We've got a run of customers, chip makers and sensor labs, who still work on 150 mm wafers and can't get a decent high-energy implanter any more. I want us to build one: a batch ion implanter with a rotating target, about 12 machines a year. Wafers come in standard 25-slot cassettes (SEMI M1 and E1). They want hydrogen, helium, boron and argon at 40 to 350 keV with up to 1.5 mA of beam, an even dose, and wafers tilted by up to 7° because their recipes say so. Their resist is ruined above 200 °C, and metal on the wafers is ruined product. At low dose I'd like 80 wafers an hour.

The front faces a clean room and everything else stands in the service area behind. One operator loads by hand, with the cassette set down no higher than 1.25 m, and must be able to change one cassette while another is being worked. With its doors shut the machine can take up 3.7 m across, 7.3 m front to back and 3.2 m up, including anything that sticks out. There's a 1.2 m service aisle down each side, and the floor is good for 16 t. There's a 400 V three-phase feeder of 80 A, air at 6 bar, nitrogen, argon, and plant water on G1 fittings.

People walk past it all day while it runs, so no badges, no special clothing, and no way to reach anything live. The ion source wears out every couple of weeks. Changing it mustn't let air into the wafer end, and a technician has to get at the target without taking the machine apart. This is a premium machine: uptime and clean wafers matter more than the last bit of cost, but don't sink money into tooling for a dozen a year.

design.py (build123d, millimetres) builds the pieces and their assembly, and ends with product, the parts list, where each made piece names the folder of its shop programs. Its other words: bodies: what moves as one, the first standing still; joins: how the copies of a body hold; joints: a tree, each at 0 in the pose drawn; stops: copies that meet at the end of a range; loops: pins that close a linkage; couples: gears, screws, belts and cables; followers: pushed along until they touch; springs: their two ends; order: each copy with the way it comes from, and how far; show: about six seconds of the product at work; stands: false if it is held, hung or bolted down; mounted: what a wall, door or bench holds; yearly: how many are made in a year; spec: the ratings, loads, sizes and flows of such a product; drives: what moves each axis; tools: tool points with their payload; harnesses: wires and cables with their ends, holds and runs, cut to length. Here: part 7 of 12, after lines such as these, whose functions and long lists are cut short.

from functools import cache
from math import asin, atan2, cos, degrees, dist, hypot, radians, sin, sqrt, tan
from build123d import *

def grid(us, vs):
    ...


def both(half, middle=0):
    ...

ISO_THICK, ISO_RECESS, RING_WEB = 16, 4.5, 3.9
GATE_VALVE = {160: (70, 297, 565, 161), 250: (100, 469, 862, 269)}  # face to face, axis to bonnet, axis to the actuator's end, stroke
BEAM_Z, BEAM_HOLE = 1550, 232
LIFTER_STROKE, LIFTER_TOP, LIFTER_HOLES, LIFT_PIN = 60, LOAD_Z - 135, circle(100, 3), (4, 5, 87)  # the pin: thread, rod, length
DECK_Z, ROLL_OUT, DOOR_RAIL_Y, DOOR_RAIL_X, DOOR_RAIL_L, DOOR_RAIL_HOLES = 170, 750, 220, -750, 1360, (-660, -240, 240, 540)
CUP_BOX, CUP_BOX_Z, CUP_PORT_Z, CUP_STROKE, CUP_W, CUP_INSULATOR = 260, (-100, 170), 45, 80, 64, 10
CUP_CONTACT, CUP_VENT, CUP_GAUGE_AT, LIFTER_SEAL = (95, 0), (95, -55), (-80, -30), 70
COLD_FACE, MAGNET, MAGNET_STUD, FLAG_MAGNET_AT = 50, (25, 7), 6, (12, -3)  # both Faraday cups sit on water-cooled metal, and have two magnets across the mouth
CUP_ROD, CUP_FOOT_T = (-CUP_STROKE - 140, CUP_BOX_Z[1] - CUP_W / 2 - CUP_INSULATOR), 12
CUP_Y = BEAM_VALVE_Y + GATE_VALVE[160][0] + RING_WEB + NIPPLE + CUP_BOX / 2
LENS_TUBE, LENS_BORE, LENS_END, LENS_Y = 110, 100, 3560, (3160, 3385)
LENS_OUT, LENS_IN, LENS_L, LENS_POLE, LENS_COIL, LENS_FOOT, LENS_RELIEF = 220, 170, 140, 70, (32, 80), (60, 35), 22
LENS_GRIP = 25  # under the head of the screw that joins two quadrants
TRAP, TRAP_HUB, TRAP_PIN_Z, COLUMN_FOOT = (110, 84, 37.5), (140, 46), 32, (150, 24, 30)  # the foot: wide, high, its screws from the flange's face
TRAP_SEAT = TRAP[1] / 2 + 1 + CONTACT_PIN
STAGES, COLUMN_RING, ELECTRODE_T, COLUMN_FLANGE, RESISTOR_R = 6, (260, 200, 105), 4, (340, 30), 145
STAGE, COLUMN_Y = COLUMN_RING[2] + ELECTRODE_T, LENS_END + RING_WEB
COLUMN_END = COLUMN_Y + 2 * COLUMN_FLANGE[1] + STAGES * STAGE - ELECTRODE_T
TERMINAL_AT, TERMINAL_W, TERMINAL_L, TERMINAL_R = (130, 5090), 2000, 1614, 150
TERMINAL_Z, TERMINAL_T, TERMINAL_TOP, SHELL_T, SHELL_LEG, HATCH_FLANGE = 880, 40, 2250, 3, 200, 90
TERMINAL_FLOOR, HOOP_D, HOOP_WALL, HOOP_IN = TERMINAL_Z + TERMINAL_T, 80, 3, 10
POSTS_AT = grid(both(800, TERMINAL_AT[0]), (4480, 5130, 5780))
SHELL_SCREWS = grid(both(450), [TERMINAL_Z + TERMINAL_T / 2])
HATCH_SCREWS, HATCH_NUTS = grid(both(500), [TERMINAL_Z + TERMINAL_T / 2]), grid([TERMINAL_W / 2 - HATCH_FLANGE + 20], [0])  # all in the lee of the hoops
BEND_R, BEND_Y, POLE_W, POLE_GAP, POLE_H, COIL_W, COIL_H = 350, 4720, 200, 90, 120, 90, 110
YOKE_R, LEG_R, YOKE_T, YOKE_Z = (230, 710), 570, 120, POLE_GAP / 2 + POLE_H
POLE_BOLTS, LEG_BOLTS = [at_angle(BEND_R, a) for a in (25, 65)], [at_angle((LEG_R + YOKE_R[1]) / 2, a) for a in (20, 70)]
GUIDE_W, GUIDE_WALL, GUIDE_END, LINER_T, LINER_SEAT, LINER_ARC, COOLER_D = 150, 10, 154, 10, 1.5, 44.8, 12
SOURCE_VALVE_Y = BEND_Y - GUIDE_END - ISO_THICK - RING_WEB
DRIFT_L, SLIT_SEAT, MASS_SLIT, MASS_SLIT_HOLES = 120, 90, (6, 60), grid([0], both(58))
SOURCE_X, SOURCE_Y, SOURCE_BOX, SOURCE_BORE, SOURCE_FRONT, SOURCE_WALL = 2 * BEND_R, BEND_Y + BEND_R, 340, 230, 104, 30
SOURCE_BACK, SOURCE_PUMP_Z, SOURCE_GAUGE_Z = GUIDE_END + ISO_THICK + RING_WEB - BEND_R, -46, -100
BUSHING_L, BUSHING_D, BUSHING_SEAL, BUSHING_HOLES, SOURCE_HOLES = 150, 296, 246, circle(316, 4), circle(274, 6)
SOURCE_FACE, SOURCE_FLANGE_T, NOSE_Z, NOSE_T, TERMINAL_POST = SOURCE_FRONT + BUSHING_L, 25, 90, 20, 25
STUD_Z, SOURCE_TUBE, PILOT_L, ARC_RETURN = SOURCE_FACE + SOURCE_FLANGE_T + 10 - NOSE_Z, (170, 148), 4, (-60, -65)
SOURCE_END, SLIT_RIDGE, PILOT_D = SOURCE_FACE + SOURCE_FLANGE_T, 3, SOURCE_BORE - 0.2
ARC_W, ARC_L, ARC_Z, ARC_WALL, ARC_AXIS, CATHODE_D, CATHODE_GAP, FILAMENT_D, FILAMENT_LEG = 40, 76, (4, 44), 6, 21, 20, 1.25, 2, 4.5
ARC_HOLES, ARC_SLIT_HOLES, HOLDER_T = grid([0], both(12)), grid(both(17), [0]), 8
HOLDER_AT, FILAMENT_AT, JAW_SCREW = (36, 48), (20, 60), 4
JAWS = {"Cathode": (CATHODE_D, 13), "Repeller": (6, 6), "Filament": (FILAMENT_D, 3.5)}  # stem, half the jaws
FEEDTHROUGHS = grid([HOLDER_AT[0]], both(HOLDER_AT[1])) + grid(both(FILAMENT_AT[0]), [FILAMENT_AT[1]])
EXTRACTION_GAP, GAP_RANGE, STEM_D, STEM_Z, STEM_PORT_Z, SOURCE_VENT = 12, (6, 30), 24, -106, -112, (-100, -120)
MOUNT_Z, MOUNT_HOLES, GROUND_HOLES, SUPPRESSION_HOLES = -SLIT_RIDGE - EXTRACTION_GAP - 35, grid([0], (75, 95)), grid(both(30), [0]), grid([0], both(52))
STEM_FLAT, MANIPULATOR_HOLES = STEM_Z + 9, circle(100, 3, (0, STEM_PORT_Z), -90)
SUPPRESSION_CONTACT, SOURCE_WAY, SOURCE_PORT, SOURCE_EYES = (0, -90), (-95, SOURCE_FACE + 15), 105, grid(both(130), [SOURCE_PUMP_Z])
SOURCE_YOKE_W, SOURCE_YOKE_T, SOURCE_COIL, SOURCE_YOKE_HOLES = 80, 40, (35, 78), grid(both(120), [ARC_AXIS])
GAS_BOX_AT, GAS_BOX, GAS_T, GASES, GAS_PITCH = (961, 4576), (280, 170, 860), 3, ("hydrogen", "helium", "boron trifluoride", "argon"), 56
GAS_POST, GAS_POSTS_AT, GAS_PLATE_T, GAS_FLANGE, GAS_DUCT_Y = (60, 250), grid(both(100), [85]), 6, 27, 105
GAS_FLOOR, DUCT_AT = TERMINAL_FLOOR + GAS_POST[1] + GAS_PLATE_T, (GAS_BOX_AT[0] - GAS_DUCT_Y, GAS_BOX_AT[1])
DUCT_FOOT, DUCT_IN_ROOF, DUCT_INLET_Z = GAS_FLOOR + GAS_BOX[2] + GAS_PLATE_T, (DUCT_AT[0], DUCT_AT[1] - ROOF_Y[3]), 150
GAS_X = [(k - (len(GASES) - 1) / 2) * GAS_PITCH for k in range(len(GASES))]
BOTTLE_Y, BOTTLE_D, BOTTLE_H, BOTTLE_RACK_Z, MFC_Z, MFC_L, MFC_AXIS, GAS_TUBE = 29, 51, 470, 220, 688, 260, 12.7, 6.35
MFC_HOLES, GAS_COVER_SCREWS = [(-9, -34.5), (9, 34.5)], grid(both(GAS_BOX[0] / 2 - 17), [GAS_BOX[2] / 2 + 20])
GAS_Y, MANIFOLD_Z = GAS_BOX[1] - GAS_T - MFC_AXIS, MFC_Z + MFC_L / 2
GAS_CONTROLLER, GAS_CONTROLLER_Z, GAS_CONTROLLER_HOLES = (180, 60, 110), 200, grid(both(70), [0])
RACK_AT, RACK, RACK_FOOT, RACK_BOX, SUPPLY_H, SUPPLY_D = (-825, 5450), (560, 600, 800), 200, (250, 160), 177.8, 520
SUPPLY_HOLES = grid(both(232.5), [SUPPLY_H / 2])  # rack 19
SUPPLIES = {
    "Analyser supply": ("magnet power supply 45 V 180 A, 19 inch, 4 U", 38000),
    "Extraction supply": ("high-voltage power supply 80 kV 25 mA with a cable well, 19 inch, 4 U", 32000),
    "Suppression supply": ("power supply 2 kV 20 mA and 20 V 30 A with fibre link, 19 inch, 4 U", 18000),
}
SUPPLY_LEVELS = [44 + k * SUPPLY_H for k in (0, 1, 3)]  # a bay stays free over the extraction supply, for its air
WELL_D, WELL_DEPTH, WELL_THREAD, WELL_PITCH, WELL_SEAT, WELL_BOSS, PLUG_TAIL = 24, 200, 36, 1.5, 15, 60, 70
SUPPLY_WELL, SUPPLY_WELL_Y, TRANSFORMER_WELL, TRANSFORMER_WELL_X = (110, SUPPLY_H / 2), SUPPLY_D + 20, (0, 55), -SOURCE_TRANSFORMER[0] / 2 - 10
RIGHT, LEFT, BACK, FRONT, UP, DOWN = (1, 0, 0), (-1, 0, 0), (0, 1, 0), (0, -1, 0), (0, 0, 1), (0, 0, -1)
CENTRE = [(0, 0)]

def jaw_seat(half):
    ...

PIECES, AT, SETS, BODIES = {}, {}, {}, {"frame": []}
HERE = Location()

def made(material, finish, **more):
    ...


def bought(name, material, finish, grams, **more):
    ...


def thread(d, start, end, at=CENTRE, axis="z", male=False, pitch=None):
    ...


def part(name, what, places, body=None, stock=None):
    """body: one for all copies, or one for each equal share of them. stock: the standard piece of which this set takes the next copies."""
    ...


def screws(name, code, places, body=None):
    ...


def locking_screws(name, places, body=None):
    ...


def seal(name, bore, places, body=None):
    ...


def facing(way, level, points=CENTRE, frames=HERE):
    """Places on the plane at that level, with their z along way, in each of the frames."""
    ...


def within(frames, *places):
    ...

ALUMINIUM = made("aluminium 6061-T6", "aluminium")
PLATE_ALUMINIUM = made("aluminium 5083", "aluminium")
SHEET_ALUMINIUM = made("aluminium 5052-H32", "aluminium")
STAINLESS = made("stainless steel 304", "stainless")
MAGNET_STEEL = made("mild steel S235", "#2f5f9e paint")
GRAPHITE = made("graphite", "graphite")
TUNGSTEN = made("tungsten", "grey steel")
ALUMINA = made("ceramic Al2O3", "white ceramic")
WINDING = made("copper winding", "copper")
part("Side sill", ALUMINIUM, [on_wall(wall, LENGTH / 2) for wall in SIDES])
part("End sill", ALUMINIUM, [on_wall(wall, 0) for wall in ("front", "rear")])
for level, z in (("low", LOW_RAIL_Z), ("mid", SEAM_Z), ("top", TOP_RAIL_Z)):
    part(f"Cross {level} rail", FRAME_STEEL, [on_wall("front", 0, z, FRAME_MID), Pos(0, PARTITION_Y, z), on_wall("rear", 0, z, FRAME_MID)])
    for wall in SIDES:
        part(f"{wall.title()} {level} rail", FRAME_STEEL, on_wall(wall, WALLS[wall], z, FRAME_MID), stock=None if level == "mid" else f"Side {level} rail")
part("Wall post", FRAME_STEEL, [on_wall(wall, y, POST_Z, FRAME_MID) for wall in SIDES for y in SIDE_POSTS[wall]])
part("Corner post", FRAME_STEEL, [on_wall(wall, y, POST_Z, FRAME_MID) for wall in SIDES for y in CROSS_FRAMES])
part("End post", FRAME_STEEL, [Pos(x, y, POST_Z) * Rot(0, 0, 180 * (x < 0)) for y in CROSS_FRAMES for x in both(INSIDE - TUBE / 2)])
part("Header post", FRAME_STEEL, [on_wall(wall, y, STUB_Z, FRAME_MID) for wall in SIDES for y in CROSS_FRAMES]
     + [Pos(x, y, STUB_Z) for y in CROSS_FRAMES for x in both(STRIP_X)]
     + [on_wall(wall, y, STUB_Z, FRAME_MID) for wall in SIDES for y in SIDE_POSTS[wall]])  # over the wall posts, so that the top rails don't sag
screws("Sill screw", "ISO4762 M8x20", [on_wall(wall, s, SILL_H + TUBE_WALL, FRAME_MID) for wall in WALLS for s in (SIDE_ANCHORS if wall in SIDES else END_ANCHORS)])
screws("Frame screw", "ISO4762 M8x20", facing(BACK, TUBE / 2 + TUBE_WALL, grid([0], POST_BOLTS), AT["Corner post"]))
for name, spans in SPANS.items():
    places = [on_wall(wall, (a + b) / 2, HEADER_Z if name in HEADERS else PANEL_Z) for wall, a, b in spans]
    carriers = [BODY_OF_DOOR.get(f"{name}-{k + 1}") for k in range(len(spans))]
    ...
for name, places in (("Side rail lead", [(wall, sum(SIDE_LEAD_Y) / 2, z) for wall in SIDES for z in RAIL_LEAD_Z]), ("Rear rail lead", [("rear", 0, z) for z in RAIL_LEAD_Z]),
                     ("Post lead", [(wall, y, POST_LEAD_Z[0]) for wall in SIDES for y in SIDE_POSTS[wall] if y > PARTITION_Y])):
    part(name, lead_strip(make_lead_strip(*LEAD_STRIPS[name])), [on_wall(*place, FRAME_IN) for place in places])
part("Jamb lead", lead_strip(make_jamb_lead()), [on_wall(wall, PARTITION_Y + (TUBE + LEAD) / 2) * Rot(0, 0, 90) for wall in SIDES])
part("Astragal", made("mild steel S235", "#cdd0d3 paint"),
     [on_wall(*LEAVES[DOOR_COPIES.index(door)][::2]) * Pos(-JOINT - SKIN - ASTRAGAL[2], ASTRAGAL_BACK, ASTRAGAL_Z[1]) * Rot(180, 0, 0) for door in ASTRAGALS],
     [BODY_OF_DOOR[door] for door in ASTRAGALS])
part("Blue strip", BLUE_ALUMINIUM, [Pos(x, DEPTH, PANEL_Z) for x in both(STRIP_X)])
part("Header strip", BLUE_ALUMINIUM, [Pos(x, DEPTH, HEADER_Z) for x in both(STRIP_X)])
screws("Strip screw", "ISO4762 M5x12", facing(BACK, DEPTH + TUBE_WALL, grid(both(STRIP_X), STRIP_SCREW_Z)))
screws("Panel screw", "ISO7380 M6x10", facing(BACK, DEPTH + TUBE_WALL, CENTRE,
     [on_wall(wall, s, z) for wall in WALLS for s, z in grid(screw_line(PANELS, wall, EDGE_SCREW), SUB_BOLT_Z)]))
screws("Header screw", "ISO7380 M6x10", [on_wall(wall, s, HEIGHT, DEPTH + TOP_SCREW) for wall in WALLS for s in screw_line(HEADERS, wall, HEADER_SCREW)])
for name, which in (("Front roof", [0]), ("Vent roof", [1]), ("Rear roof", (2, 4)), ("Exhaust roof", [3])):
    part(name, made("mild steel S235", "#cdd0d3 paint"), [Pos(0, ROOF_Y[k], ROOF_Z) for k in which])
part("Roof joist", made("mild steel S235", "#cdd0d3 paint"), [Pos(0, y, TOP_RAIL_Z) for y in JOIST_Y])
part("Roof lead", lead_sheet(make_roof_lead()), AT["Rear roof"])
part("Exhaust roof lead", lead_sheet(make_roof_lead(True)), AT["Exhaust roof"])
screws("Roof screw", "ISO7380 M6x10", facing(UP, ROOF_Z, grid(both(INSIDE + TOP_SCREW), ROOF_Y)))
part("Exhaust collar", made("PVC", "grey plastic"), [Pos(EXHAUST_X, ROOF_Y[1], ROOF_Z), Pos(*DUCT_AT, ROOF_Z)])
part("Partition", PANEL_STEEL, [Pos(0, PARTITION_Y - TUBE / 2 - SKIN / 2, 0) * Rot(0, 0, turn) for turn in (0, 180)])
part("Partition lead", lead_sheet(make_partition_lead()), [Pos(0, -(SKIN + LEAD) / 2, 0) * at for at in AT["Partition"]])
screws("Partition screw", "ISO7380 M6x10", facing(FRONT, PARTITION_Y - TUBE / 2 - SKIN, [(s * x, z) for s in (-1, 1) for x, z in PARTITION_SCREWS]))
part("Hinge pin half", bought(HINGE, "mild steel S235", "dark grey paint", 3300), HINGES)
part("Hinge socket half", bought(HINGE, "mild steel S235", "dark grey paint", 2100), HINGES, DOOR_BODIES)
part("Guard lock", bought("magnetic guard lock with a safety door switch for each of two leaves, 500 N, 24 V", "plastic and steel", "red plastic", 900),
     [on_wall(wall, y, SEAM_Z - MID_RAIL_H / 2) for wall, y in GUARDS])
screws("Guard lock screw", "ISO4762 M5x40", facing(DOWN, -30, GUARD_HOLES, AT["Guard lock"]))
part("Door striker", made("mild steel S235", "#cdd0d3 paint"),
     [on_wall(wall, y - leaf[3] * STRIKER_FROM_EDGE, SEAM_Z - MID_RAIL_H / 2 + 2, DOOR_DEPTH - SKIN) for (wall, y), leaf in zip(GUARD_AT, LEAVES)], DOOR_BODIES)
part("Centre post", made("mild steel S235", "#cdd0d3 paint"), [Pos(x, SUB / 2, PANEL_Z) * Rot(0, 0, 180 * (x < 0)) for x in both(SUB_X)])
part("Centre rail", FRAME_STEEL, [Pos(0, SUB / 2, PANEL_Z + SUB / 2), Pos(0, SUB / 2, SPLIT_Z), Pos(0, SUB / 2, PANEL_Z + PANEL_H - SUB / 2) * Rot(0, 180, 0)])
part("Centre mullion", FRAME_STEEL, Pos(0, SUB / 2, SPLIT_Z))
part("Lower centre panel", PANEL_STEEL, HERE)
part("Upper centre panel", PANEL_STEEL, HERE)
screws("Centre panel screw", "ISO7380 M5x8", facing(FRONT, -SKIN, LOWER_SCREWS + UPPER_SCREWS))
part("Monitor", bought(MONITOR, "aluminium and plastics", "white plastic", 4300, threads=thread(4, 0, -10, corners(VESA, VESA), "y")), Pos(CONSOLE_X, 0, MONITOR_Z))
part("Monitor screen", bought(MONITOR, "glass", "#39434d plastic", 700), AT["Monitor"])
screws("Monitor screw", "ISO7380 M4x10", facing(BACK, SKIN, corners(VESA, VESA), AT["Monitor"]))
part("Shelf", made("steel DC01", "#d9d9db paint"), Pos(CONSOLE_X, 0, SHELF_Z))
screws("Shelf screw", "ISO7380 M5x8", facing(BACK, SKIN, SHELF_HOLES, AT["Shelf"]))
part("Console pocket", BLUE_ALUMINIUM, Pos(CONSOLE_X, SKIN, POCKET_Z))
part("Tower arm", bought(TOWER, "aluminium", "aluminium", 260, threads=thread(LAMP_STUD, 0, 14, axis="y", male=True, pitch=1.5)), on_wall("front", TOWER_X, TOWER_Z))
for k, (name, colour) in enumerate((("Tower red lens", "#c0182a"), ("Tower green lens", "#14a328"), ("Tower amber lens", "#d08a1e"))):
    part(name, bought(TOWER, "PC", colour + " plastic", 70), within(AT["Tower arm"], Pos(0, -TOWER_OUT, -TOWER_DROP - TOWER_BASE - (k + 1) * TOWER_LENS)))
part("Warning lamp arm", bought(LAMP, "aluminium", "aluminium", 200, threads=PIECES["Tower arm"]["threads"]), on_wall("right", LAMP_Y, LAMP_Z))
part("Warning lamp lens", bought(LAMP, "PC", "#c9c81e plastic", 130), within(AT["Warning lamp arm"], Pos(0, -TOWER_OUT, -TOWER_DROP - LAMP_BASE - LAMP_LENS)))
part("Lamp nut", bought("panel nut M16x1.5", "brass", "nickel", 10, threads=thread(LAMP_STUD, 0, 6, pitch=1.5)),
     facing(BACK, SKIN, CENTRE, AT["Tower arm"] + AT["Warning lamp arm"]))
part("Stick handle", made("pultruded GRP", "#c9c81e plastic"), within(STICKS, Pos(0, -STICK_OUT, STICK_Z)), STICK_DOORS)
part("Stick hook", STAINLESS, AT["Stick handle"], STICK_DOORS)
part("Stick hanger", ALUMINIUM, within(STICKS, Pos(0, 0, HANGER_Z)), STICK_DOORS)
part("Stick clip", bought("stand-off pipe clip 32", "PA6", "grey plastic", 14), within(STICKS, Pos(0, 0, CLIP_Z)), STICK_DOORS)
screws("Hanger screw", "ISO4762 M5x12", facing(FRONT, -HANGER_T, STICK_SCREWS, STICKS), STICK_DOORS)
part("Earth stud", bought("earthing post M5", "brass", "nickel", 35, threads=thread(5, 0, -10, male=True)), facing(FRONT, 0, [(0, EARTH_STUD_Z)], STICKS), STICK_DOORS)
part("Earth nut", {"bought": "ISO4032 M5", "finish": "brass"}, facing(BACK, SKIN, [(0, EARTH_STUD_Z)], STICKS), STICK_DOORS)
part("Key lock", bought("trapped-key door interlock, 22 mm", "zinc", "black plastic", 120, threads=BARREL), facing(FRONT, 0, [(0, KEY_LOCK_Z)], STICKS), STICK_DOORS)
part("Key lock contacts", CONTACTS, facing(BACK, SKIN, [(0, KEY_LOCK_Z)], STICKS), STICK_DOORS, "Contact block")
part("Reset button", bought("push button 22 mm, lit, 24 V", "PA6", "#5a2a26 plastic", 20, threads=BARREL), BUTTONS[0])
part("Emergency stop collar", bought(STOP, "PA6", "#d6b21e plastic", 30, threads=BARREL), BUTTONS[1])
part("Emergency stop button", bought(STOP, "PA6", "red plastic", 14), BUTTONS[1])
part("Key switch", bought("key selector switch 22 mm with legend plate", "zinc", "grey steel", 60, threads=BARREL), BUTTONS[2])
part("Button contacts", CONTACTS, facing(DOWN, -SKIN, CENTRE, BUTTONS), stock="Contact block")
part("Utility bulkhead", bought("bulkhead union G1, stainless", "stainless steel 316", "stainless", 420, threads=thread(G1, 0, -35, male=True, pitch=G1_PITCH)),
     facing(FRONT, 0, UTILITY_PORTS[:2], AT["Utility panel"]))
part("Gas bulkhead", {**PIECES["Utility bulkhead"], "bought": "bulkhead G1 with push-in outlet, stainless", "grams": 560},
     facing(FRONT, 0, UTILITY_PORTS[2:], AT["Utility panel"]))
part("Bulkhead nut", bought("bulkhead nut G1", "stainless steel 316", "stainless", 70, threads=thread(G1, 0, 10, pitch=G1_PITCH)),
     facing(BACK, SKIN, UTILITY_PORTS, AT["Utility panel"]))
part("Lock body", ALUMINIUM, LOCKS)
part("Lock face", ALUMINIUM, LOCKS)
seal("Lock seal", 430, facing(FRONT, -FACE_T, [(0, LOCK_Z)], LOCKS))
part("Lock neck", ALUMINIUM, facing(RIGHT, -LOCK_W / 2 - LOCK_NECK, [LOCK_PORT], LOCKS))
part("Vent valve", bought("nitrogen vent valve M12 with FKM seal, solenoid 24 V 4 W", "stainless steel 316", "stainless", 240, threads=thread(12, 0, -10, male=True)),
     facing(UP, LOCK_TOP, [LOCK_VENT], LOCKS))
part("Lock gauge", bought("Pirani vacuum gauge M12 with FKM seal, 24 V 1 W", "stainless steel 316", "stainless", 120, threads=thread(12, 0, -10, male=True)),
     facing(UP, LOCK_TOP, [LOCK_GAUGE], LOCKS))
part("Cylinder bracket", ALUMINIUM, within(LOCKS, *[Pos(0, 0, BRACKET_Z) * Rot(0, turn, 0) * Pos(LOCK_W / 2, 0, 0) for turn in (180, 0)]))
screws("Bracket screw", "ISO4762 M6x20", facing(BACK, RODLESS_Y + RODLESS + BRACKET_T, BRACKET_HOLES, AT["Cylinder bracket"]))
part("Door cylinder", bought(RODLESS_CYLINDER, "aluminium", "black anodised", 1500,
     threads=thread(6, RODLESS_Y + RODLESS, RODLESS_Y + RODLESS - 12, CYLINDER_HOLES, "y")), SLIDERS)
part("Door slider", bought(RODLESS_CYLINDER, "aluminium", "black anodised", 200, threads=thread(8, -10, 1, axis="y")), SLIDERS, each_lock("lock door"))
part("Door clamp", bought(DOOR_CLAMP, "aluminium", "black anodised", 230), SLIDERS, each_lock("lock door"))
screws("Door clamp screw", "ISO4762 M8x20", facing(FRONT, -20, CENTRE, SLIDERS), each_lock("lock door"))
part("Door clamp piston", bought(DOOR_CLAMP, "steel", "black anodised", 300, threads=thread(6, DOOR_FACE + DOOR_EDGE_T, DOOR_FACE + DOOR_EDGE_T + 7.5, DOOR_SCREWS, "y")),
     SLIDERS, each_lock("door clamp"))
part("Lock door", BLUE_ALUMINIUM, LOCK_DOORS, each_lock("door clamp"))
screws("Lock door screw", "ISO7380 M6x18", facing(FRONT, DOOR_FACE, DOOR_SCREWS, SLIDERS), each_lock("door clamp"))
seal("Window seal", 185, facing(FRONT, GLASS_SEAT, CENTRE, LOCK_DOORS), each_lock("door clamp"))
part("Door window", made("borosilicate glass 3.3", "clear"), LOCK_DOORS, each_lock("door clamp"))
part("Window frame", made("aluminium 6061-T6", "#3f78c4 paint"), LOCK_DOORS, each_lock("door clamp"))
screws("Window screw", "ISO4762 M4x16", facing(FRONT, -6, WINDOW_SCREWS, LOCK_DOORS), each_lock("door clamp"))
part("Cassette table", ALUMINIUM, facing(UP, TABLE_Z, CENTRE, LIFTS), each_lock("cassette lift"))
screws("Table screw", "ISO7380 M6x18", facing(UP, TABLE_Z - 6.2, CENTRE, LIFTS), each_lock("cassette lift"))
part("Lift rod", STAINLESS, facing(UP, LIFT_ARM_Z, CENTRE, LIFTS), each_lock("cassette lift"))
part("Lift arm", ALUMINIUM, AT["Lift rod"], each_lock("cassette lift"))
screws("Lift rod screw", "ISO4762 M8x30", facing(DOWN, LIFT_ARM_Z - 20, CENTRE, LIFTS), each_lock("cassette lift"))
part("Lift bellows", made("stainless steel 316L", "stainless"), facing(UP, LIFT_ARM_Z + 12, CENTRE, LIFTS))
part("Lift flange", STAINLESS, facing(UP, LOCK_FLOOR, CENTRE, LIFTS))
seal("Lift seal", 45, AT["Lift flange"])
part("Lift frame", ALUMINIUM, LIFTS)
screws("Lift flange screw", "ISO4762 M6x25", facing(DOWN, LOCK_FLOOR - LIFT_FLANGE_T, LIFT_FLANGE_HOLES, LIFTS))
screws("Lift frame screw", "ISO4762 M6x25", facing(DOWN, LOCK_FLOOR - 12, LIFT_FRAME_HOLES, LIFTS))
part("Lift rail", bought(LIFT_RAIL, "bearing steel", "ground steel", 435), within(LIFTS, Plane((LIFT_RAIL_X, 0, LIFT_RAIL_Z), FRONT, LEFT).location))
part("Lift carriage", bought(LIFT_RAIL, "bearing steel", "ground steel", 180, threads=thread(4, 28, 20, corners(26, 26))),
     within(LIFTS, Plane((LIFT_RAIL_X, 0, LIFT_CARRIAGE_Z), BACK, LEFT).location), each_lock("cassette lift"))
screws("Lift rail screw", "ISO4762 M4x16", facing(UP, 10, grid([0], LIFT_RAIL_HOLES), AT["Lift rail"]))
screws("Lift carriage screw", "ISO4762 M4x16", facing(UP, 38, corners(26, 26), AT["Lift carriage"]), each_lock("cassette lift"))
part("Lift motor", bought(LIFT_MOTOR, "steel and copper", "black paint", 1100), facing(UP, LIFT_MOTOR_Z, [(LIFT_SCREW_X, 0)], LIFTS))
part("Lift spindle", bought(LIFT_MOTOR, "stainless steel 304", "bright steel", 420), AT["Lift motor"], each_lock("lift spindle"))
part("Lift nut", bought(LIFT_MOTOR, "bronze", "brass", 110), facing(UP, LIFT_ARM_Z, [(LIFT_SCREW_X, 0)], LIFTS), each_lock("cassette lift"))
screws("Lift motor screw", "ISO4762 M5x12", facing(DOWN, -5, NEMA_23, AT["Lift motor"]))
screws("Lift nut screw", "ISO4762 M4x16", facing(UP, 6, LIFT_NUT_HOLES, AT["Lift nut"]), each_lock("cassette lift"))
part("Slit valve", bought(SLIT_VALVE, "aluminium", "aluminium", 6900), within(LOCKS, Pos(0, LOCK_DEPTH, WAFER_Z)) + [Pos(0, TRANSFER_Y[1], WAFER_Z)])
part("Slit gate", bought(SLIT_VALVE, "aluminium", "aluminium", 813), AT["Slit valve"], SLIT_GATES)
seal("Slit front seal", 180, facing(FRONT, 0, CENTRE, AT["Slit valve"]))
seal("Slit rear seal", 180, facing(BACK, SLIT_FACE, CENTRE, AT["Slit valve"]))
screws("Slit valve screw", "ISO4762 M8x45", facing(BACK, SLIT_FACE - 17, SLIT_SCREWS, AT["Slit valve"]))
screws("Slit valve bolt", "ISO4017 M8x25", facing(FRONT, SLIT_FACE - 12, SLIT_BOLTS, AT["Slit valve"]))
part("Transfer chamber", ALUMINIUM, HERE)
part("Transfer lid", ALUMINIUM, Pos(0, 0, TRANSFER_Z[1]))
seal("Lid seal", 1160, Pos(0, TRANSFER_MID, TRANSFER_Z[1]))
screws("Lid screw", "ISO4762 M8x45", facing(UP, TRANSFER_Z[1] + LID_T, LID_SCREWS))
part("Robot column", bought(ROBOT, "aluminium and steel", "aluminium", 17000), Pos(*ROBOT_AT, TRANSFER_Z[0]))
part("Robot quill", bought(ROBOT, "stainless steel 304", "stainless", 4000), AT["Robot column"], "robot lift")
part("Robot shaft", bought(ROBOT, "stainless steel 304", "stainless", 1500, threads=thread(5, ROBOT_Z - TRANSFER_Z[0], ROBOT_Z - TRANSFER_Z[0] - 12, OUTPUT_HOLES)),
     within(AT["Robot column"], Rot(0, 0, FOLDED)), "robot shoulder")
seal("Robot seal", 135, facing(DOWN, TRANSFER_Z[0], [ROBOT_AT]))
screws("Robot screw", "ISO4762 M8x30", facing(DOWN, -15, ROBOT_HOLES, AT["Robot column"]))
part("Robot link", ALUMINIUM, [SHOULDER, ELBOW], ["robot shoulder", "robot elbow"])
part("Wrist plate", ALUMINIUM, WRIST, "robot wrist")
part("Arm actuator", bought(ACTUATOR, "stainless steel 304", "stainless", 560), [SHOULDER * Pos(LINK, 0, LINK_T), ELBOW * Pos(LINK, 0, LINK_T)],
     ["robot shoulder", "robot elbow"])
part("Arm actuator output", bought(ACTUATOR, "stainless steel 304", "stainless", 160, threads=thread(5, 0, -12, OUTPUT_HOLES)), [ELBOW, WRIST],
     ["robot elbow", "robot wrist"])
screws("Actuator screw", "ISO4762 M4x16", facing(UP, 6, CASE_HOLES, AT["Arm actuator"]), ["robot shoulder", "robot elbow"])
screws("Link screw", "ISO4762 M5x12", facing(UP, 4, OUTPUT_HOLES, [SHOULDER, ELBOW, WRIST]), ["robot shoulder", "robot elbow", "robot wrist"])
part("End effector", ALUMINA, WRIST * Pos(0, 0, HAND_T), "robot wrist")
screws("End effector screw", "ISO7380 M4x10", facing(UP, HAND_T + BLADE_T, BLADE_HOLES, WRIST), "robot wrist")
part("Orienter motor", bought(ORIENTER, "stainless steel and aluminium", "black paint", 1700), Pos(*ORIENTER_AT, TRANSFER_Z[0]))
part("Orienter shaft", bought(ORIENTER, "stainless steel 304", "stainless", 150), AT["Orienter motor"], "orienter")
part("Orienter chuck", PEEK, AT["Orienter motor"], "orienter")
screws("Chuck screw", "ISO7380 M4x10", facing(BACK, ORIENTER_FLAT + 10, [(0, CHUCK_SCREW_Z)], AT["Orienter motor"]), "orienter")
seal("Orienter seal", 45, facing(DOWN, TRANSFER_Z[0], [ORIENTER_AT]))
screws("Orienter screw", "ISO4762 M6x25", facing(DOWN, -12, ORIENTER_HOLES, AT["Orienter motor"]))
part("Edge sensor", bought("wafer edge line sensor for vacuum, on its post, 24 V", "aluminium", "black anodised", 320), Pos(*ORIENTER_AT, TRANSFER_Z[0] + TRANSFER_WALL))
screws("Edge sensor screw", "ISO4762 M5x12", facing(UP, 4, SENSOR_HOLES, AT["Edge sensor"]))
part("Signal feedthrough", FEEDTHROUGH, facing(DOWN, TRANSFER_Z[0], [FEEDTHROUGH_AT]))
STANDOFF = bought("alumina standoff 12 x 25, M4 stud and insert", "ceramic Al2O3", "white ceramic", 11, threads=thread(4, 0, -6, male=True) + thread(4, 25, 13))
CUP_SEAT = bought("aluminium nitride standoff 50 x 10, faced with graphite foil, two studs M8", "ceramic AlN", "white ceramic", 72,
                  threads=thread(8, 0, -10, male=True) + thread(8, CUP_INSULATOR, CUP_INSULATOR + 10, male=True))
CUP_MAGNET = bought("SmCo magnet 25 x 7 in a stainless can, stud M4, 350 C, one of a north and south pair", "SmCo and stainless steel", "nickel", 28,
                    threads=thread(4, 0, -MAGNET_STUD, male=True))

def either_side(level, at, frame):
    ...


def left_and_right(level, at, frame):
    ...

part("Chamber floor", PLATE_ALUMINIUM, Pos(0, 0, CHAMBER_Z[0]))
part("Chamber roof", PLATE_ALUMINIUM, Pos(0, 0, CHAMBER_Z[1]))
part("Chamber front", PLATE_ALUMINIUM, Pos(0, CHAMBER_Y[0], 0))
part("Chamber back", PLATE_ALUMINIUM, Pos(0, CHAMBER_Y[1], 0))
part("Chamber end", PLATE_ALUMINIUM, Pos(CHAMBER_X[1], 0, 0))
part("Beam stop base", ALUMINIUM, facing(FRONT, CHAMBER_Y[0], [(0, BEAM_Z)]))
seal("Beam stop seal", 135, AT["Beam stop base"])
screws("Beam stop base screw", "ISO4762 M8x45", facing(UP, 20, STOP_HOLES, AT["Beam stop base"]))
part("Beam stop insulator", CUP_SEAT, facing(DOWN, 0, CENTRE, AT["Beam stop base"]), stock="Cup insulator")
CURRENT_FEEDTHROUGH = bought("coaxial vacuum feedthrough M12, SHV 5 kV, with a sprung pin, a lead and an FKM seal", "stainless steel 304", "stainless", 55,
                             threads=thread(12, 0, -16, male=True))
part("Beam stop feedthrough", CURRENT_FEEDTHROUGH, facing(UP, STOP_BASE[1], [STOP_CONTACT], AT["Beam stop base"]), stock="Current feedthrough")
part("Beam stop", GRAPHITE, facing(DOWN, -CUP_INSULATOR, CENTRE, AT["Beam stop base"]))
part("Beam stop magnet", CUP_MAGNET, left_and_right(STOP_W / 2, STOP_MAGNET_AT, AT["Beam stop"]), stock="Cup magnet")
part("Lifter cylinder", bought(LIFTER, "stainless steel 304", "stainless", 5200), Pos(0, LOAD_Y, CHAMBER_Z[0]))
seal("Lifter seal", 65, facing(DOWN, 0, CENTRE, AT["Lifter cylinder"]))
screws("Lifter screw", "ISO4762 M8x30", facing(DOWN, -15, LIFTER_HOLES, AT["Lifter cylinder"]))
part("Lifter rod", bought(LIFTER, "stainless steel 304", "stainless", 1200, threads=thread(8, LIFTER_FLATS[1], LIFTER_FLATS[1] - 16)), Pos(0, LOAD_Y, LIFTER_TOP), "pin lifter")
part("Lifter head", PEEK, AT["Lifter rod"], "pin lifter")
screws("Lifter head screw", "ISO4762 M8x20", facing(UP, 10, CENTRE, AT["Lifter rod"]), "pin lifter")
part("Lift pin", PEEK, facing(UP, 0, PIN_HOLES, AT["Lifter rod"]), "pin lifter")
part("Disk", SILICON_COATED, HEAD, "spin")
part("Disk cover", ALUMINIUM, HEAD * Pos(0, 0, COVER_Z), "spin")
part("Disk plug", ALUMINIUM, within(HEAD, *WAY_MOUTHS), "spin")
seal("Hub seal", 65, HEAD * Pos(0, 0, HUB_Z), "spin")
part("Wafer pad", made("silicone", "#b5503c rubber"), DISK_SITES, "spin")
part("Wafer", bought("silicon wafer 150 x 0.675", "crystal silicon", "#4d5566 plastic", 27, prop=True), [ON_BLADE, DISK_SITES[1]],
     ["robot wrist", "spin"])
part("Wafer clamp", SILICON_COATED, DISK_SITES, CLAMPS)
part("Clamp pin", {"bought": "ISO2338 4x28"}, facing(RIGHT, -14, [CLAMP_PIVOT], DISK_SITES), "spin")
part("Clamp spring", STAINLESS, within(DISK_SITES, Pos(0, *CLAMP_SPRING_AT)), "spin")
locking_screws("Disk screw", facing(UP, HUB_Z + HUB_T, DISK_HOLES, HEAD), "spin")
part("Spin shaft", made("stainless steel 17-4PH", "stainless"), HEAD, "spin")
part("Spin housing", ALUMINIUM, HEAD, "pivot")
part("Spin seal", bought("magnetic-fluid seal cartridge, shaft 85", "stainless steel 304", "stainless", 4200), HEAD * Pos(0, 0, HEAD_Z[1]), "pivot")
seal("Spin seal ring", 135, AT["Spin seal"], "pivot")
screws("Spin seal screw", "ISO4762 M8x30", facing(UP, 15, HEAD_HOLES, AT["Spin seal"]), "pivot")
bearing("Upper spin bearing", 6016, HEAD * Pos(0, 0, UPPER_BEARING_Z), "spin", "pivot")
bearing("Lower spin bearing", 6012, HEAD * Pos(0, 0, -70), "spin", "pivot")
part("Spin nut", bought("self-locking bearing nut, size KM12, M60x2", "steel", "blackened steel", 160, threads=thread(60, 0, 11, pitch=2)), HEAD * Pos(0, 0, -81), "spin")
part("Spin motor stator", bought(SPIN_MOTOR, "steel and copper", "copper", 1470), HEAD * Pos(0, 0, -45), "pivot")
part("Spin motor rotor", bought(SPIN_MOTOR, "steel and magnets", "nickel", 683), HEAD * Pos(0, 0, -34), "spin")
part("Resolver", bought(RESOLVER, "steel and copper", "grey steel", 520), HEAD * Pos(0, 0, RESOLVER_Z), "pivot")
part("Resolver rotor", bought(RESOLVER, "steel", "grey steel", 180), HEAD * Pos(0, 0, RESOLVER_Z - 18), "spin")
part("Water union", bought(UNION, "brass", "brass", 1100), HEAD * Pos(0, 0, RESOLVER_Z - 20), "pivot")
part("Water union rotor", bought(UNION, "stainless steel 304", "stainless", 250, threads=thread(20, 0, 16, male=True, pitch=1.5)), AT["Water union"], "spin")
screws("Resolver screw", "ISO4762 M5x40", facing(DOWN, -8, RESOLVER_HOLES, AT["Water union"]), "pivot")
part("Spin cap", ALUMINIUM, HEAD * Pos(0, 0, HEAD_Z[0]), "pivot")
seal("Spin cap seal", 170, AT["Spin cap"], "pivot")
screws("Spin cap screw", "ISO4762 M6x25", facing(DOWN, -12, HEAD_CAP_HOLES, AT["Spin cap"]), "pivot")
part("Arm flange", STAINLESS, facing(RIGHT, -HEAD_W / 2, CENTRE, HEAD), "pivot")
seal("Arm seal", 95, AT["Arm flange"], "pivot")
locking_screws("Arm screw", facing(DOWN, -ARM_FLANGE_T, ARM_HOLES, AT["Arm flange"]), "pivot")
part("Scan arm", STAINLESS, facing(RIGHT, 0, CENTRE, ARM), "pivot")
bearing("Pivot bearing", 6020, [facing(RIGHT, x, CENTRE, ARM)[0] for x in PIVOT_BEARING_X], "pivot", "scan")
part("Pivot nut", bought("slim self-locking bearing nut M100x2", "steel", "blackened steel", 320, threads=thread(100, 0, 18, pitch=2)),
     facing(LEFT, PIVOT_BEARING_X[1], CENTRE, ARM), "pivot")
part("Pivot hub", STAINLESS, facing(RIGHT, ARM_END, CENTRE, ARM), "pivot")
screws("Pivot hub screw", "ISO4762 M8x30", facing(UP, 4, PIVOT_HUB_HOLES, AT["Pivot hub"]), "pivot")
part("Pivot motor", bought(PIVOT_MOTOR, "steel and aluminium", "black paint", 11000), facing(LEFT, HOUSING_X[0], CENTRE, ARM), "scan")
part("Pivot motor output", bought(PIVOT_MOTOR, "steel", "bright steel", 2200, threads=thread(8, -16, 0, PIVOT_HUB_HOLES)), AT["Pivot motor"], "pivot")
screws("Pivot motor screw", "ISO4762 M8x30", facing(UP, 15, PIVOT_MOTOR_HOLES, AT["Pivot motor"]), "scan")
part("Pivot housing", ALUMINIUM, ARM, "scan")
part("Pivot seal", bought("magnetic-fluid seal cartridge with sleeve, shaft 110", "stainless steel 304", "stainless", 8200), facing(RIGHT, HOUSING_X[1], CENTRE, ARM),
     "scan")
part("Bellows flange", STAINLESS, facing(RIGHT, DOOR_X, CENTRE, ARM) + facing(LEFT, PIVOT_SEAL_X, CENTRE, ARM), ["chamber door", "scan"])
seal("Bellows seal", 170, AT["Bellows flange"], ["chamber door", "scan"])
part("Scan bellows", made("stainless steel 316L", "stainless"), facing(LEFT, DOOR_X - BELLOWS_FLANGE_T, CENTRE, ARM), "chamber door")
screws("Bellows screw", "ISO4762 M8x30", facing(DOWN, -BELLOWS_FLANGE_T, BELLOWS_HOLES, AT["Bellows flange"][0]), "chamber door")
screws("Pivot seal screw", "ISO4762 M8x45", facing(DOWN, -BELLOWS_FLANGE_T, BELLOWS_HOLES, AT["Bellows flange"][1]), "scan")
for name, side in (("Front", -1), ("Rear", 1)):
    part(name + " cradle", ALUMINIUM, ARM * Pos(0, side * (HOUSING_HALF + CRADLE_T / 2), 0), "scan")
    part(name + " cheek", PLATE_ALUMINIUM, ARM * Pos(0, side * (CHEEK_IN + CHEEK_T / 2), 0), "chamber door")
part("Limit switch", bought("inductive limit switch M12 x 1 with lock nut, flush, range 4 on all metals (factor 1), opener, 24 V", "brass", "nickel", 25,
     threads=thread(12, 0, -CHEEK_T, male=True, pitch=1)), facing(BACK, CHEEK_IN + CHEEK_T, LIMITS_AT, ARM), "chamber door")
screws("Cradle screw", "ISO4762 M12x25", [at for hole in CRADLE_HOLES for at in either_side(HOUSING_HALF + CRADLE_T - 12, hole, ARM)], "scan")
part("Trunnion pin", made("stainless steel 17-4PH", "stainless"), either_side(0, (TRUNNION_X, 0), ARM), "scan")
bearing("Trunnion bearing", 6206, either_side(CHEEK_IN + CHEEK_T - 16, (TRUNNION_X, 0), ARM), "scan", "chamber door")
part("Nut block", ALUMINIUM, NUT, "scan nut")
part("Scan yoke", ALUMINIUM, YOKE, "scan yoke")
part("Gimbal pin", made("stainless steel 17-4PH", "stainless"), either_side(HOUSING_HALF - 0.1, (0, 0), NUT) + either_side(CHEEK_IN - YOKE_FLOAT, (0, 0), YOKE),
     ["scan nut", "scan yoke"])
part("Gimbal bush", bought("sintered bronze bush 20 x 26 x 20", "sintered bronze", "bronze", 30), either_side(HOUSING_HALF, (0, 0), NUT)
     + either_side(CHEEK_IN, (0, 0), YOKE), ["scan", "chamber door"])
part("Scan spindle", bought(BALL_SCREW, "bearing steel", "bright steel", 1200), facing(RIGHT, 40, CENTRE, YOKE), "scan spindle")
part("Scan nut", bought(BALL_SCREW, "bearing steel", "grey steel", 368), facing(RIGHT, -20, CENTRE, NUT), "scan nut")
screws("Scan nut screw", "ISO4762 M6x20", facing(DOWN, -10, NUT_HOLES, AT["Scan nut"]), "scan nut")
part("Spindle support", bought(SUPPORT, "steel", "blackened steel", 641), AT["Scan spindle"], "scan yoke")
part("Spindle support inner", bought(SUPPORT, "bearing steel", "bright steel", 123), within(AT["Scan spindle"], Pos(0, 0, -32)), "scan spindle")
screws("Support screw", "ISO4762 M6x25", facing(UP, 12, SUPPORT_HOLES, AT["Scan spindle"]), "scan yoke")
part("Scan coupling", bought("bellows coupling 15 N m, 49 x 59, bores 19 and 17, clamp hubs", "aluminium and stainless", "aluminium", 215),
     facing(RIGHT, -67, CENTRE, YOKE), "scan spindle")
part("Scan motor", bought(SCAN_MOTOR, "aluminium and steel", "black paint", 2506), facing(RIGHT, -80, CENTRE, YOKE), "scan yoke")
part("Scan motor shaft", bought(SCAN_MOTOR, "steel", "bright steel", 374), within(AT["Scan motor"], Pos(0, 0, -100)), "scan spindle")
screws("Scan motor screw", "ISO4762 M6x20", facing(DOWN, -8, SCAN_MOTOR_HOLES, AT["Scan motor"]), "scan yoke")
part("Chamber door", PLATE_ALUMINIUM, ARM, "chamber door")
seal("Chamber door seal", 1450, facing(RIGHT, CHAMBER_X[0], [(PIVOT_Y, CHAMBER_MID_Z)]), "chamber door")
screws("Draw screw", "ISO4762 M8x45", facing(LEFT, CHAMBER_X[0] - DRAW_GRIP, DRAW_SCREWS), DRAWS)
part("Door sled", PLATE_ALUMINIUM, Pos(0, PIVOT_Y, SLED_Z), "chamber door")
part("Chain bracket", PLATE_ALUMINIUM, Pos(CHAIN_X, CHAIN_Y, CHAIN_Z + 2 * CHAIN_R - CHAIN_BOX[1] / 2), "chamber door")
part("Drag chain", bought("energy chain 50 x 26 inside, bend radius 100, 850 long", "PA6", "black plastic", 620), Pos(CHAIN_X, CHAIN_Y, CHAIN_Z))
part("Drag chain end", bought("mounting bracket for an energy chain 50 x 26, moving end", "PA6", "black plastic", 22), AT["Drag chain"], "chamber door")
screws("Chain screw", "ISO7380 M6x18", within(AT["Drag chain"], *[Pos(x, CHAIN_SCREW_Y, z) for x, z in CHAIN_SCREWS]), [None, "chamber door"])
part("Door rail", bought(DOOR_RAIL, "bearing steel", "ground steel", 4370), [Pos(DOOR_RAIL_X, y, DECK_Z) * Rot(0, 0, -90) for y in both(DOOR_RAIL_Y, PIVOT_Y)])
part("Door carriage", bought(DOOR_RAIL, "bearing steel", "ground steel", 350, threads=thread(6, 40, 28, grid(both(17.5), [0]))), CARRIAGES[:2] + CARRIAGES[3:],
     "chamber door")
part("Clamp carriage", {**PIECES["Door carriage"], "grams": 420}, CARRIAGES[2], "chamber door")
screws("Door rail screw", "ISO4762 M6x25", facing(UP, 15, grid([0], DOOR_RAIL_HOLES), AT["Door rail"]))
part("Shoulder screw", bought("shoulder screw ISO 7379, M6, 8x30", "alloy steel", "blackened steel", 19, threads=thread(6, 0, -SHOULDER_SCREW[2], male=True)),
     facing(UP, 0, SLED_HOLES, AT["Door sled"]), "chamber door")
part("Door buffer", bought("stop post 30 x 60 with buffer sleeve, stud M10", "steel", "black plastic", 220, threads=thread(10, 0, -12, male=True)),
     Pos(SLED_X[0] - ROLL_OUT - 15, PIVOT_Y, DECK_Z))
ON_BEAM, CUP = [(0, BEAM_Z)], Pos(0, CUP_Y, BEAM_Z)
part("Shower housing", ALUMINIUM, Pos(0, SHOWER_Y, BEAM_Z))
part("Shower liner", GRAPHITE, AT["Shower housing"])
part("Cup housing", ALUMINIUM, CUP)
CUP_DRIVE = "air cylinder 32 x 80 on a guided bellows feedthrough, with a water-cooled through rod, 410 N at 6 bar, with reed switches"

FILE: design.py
part("Cup cylinder", bought(CUP_DRIVE, "stainless steel 304", "stainless", 2900), facing(DOWN, CUP_BOX_Z[1], CENTRE, CUP))
part("Cup rod", bought(CUP_DRIVE, "stainless steel and copper", "stainless", 750, threads=thread(8, CUP_ROD[1], CUP_ROD[1] - CUP_FOOT_T)), AT["Cup cylinder"], "flag cup")
seal("Cup seal", 65, CUP * Pos(0, 0, CUP_BOX_Z[1]))
screws("Cup cylinder screw", "ISO4762 M8x30", facing(DOWN, -15, LIFTER_HOLES, AT["Cup cylinder"]))
part("Flag cup insulator", CUP_SEAT, CUP * Pos(0, 0, CUP_W / 2), "flag cup", "Cup insulator")
part("Flag cup", GRAPHITE, CUP, "flag cup")
part("Flag cup magnet", CUP_MAGNET, left_and_right(CUP_W / 2, FLAG_MAGNET_AT, CUP), "flag cup", "Cup magnet")
part("Cup feedthrough", CURRENT_FEEDTHROUGH, facing(UP, CUP_BOX_Z[1], [CUP_CONTACT], CUP), stock="Current feedthrough")
part("Lens tube", ALUMINIUM, facing(BACK, CUP_Y + CUP_BOX / 2, ON_BEAM))
part("Lens flange", ALUMINIUM, facing(FRONT, LENS_END, ON_BEAM))
part("Electron trap", ALUMINA, AT["Lens flange"])
part("Lens quadrant", MAGNET_STEEL, [at for y in LENS_Y for at in within(facing(BACK, y, ON_BEAM), *[Rot(0, 0, 90 * k) for k in range(4)])])
part("Lens coil", WINDING, within(AT["Lens quadrant"], Rot(0, 0, 45)))
screws("Lens screw", "ISO4762 M16x45", facing(BACK, LENS_GRIP, [((LENS_OUT + LENS_IN) / 2, 0)], AT["Lens quadrant"]))
part("Column flange", STAINLESS, facing(BACK, COLUMN_Y, ON_BEAM) + within(facing(FRONT, COLUMN_END, ON_BEAM), Rot(0, 0, 180)))
part("Column ring", ALUMINA, [AT["Column flange"][0] * Pos(0, 0, COLUMN_FLANGE[1] + k * STAGE) for k in range(STAGES)])
part("Column electrode", made("titanium grade 2", "grey steel"), within(AT["Column ring"][:-1], Pos(0, 0, COLUMN_RING[2])))
part("Grading resistor", bought("high-voltage resistor 500 Mohm, 60 kV, clip-in, with a fixed and a sprung tip", "ceramic Al2O3", "#7a1f1a plastic", 55),
     within(AT["Column ring"], Pos(0, RESISTOR_R, 0)))

# ---- Terminal ----
TERMINAL, BEND = Pos(*TERMINAL_AT, 0), Pos(BEND_R, BEND_Y, BEAM_Z) * Rot(0, 0, 90)
TERMINAL_ENDS, BEND_HALVES = within(TERMINAL, HERE, Rot(0, 0, 180)), within(BEND, Plane((0, 0, 0), BACK, DOWN).location, HERE)
SOURCE = facing(RIGHT, SOURCE_X, [(SOURCE_Y, BEAM_Z)])[0]
ARC = SOURCE * Pos(0, 0, ARC_AXIS)


def hot_screws(name, d, length, places):
    part(name, bought(f"molybdenum cap screw M{d}x{length}", "molybdenum", "grey steel", round(d * d * (length + 3 * d) / 125, 1),
         threads=thread(d, 0, -length, male=True)), places, stock=f"Molybdenum screw M{d}x{length}")

part("Post insulator", bought("station post insulator 710 high, 400 kV DC, 20 kN, stud M20 and insert M16", "cast epoxy", "#7b3f26 plastic", 16000,
     threads=thread(20, 0, -12, male=True) + thread(16, TERMINAL_Z - DECK_Z, TERMINAL_Z - DECK_Z - 30)), facing(UP, DECK_Z, POSTS_AT))
part("Terminal deck", PLATE_ALUMINIUM, TERMINAL)
screws("Terminal deck screw", "ISO4762 M16x45", facing(UP, TERMINAL_FLOOR - 17, POSTS_AT))
part("Front shell", SHEET_ALUMINIUM, TERMINAL_ENDS[0])
part("Rear shell", SHEET_ALUMINIUM, TERMINAL_ENDS[1])
screws("Shell screw", "ISO7380 M6x18", facing(FRONT, -TERMINAL_L / 2 - SHELL_T, SHELL_SCREWS, TERMINAL_ENDS))
part("Terminal hatch", SHEET_ALUMINIUM, TERMINAL_ENDS)
screws("Hatch screw", "ISO7380 M6x18", facing(RIGHT, TERMINAL_W / 2 + SHELL_T, HATCH_SCREWS, TERMINAL_ENDS))
screws("Upper hatch screw", "ISO7380 M6x10", facing(UP, TERMINAL_TOP + SHELL_T, HATCH_NUTS, TERMINAL_ENDS))
CLINCH_NUT = {"bought": "CLINCH M6", "finish": "stainless"}
part("Hatch nut", CLINCH_NUT, facing(DOWN, TERMINAL_TOP - SHELL_T, HATCH_NUTS, TERMINAL_ENDS), stock="Clinch nut M6")
part("Terminal roof", SHEET_ALUMINIUM, TERMINAL * Pos(0, 0, TERMINAL_TOP))
part("Corona hoop", ALUMINIUM, [at * Pos(0, 0, z) for z in (TERMINAL_Z - HOOP_D / 2, TERMINAL_TOP + SHELL_T + HOOP_D / 2) for at in TERMINAL_ENDS])

part("Analyser yoke", MAGNET_STEEL, BEND_HALVES)
part("Analyser pole", made("mild steel S235", "nickel"), BEND_HALVES)
part("Analyser coil", WINDING, BEND_HALVES)
part("Analyser leg", MAGNET_STEEL, BEND)
screws("Pole bolt", "ISO4762 M20x130", facing(UP, YOKE_Z + YOKE_T - 21, POLE_BOLTS, BEND_HALVES))
screws("Leg bolt", "ISO4762 M20x130", facing(UP, YOKE_Z + YOKE_T - 21, LEG_BOLTS, BEND_HALVES))
part("Guide half", ALUMINIUM, BEND_HALVES)
part("Guide flange", ALUMINIUM, facing(DOWN, SOURCE_BACK - RING_WEB, CENTRE, SOURCE) + facing(BACK, SOURCE_VALVE_Y + RING_WEB, ON_BEAM))
part("Guide liner", GRAPHITE, within(BEND, Rot(0, 0, 45 - LINER_ARC - 0.1), Rot(0, 0, 45.1)))
part("Guide cooler", ALUMINIUM, BEND)
part("Drift tube", STAINLESS, facing(BACK, COLUMN_END, ON_BEAM))
part("Drift bellows", bought("edge-welded bellows with a flange ISO-F160 and a weld end, 78 long, stroke 25", "stainless steel 316L", "stainless", 3100),
     facing(FRONT, SOURCE_VALVE_Y - GATE_VALVE[160][0] - RING_WEB, ON_BEAM))
part("Mass slit", GRAPHITE, facing(DOWN, SLIT_SEAT, CENTRE, AT["Drift tube"]))
screws("Mass slit screw", "ISO4762 M6x20", facing(DOWN, -10, MASS_SLIT_HOLES, AT["Mass slit"]))

part("Source chamber", ALUMINIUM, SOURCE)
MANIPULATOR, GAP = "electrode manipulator: bellows-sealed slide with a self-locking stepper actuator, encoder and CAN drive, stroke 24, 200 N, 24 V", "extraction gap"
part("Manipulator", bought(MANIPULATOR, "stainless steel and aluminium", "black anodised", 3400), SOURCE)
part("Manipulator stem", bought(MANIPULATOR, "stainless steel 304", "stainless", 800, threads=thread(6, STEM_FLAT, STEM_FLAT - 14, MOUNT_HOLES)), SOURCE, GAP)
seal("Manipulator seal", 65, facing(BACK, SOURCE_BOX / 2, [(0, STEM_PORT_Z)], SOURCE))
screws("Manipulator screw", "ISO4762 M8x30", facing(BACK, SOURCE_BOX / 2 + 15, MANIPULATOR_HOLES, SOURCE))
part("Electrode mount", STAINLESS, SOURCE, GAP)
screws("Electrode mount screw", "ISO4762 M6x20", facing(UP, STEM_FLAT + 10, MOUNT_HOLES, SOURCE), GAP)
part("Ground electrode", GRAPHITE, SOURCE * Pos(0, 0, MOUNT_Z), GAP)
part("Electrode standoff", STANDOFF, facing(UP, MOUNT_Z, SUPPRESSION_HOLES, SOURCE), GAP, "Standoff")
part("Suppression electrode", GRAPHITE, SOURCE * Pos(0, 0, MOUNT_Z + 25), GAP)
screws("Electrode screw", "ISO4762 M4x16", facing(UP, 6, GROUND_HOLES, AT["Ground electrode"]) + facing(UP, 6, SUPPRESSION_HOLES, AT["Suppression electrode"]), GAP)
part("Suppression feedthrough", CURRENT_FEEDTHROUGH, facing(FRONT, -SOURCE_BOX / 2, [SUPPRESSION_CONTACT], SOURCE), stock="Current feedthrough")
part("Trap feedthrough", CURRENT_FEEDTHROUGH, facing(BACK, TRAP_SEAT, [(0, TRAP_PIN_Z)], AT["Lens flange"]), stock="Current feedthrough")
part("Source yoke", MAGNET_STEEL, SOURCE)
part("Source coil", WINDING, either_side(SOURCE_BOX / 2 + 2, (0, ARC_AXIS), SOURCE))
locking_screws("Source yoke screw", facing(LEFT, -SOURCE_BOX / 2 - 16, SOURCE_YOKE_HOLES, SOURCE))
part("Source bushing", made("cast epoxy", "#a8442a plastic"), SOURCE * Pos(0, 0, SOURCE_FRONT))
seal("Bushing seal", 240, facing(UP, SOURCE_FRONT, CENTRE, SOURCE) + facing(DOWN, SOURCE_FACE, CENTRE, SOURCE))
screws("Bushing screw", "ISO4762 M8x45", facing(UP, 20, BUSHING_HOLES, AT["Source bushing"]))
part("Source body", ALUMINIUM, SOURCE)
screws("Source screw", "ISO4762 M8x30", facing(UP, SOURCE_FACE + 12, SOURCE_HOLES, SOURCE))
screws("Arc return screw", "ISO7380 M5x8", facing(UP, SOURCE_END, [ARC_RETURN], SOURCE))
part("Source feedthrough", bought("ceramic power feedthrough 200 A, M12 with FFKM seal, insert M4", "ceramic and copper", "white ceramic", 85,
     threads=thread(4, -TERMINAL_POST, 10 - TERMINAL_POST) + thread(12, NOSE_T, 0, male=True)), facing(UP, NOSE_Z, FEEDTHROUGHS, SOURCE))
part("Arc post", GRAPHITE, SOURCE)
part("Arc chamber", TUNGSTEN, SOURCE)
part("Arc slit", TUNGSTEN, SOURCE)
hot_screws("Arc chamber screw", 4, 60, facing(DOWN, ARC_Z[1] - ARC_WALL, ARC_HOLES, SOURCE))
hot_screws("Arc slit screw", 3, 10, facing(DOWN, 0, ARC_SLIT_HOLES, SOURCE))
part("Cathode", TUNGSTEN, ARC)
part("Filament", TUNGSTEN, ARC)
part("Repeller", TUNGSTEN, ARC)
MOLYBDENUM = made("molybdenum", "grey steel")
part("Cathode clamp", MOLYBDENUM, ARC * Pos(0, HOLDER_AT[1], 0))
part("Repeller clamp", MOLYBDENUM, ARC * Pos(0, -HOLDER_AT[1], 0))
part("Filament clamp", MOLYBDENUM, [ARC * Pos(0, FILAMENT_AT[1], 0) * Rot(0, 0, turn) * Pos(FILAMENT_LEG, 0, 0) for turn in (0, 180)])
for name, (stem, half) in JAWS.items():
    hot_screws(name + " jaw screw", 3, 10, facing(RIGHT, jaw_seat(half), [(0, stem / 2 + JAW_SCREW)], AT[name + " clamp"]))
screws("Source clamp screw", "ISO4762 M4x16", facing(DOWN, NOSE_Z - TERMINAL_POST - 8, FEEDTHROUGHS, SOURCE))

GAS = Pos(*GAS_BOX_AT, GAS_FLOOR) * Rot(0, 0, 90)
part("Gas box", SHEET_ALUMINIUM, GAS)
part("Gas box plate", SHEET_ALUMINIUM, within(GAS, Pos(0, 0, -GAS_PLATE_T), Pos(0, 0, GAS_BOX[2])))
part("Gas box insulator", bought("ribbed post insulator 60 x 250, 100 kV DC, stud M12 and insert M8", "cast epoxy", "#7b3f26 plastic", 1500,
     threads=thread(12, 0, -18, male=True) + thread(8, GAS_POST[1], GAS_POST[1] - 18)), facing(UP, TERMINAL_FLOOR - GAS_FLOOR, GAS_POSTS_AT, GAS))
screws("Gas box screw", "ISO4762 M8x20", facing(UP, 0, GAS_POSTS_AT, GAS))
# It shuts every valve when the exhaust fails, the cover is off or gas is sensed. Before a bottle or the source is changed, it pumps
# each pigtail out through its stick's bypass and fills it with argon, twenty times over
part("Gas controller", bought("gas cabinet controller with exhaust pressure switch, hydrogen and fluoride sensors and fibre link, 24 V", "aluminium and plastics",
     "light grey paint", 1200, threads=thread(4, 0, -8, GAS_CONTROLLER_HOLES, "y")), GAS * Pos(0, GAS_BOX[1] - GAS_T, GAS_CONTROLLER_Z))
screws("Gas controller screw", "ISO7380 M4x10", facing(BACK, GAS_T, GAS_CONTROLLER_HOLES, AT["Gas controller"]))
part("Gas box cover", SHEET_ALUMINIUM, GAS)
screws("Gas cover screw", "ISO7380 M6x10", facing(FRONT, -GAS_T, GAS_COVER_SCREWS, GAS))
part("Gas cover nut", CLINCH_NUT, facing(BACK, GAS_T, GAS_COVER_SCREWS, GAS), stock="Clinch nut M6")
part("Bottle rack", SHEET_ALUMINIUM, GAS * Pos(0, 0, BOTTLE_RACK_Z))
part("Gas bottle", bought("lecture gas bottle 0.44 L with spring-closed solenoid valve 24 V, regulator, and face seal 1/4 with weld gland", "stainless steel 316L",
     "stainless", 2200), facing(UP, 0, grid(GAS_X, [BOTTLE_Y]), GAS))
part("Gas pigtail", made("stainless steel 316L", "stainless"), facing(UP, 0, grid(GAS_X, [0]), GAS))
part("Flow controller", bought("gas stick 28.5 wide: mass flow controller 10 sccm, transducer, spring-closed inlet, bypass and outlet valves, face seals 1/4 with weld glands, 24 V",
     "stainless steel 316L", "stainless", 1900, threads=thread(4, 0, -8, MFC_HOLES, "y")), facing(UP, MFC_Z, grid(GAS_X, [GAS_BOX[1] - GAS_T]), GAS))
screws("Flow controller screw", "ISO7380 M4x10", facing(BACK, GAS_T, MFC_HOLES, AT["Flow controller"]))
part("Gas manifold", made("stainless steel 316L", "stainless"), GAS * Pos(0, GAS_Y, MANIFOLD_Z))
part("Gas line", made("stainless steel 316L", "stainless"), GAS)
part("Gas union", bought("positionable face seal elbow 1/4 on a stem M8 with FFKM seal, with nut, gasket and weld gland", "stainless steel 316L", "stainless", 110,
     threads=thread(8, 0, -8, male=True)), SOURCE * Pos(0, 0, NOSE_Z + NOSE_T) * Rot(0, 0, 90))
part("Exhaust duct", made("PVC", "grey plastic"), Pos(*DUCT_AT, DUCT_FOOT))
part("Supply rack", bought("19 inch rack, 16 U, 600 deep, with slide rails and a distribution box: breakers, 24 V supply and fibre I/O node", "steel DC01",
     "light grey paint", 43000,
     threads=thread(6, 0, 6, [(x, z + level) for level in SUPPLY_LEVELS for x, z in SUPPLY_HOLES], "y")), Pos(*RACK_AT, TERMINAL_FLOOR) * Rot(0, 0, -90))
screws("Rack screw", "ISO4762 M12x25", facing(UP, 4, grid(both(RACK_FOOT), [RACK[1] / 2]), AT["Supply rack"]))
for (name, (rating, grams)), level in zip(SUPPLIES.items(), SUPPLY_LEVELS):
    part(name, bought(rating, "steel and copper", "light grey paint", grams), within(AT["Supply rack"], Pos(0, 0, level)))
screws("Supply screw", "ISO7380 M6x10", facing(FRONT, -3, SUPPLY_HOLES, [AT[name][0] for name in SUPPLIES]))
PIECES["Extraction supply"]["threads"] = thread(WELL_THREAD, SUPPLY_WELL_Y, SUPPLY_WELL_Y - WELL_SEAT - 3, [SUPPLY_WELL], "y", pitch=WELL_PITCH)
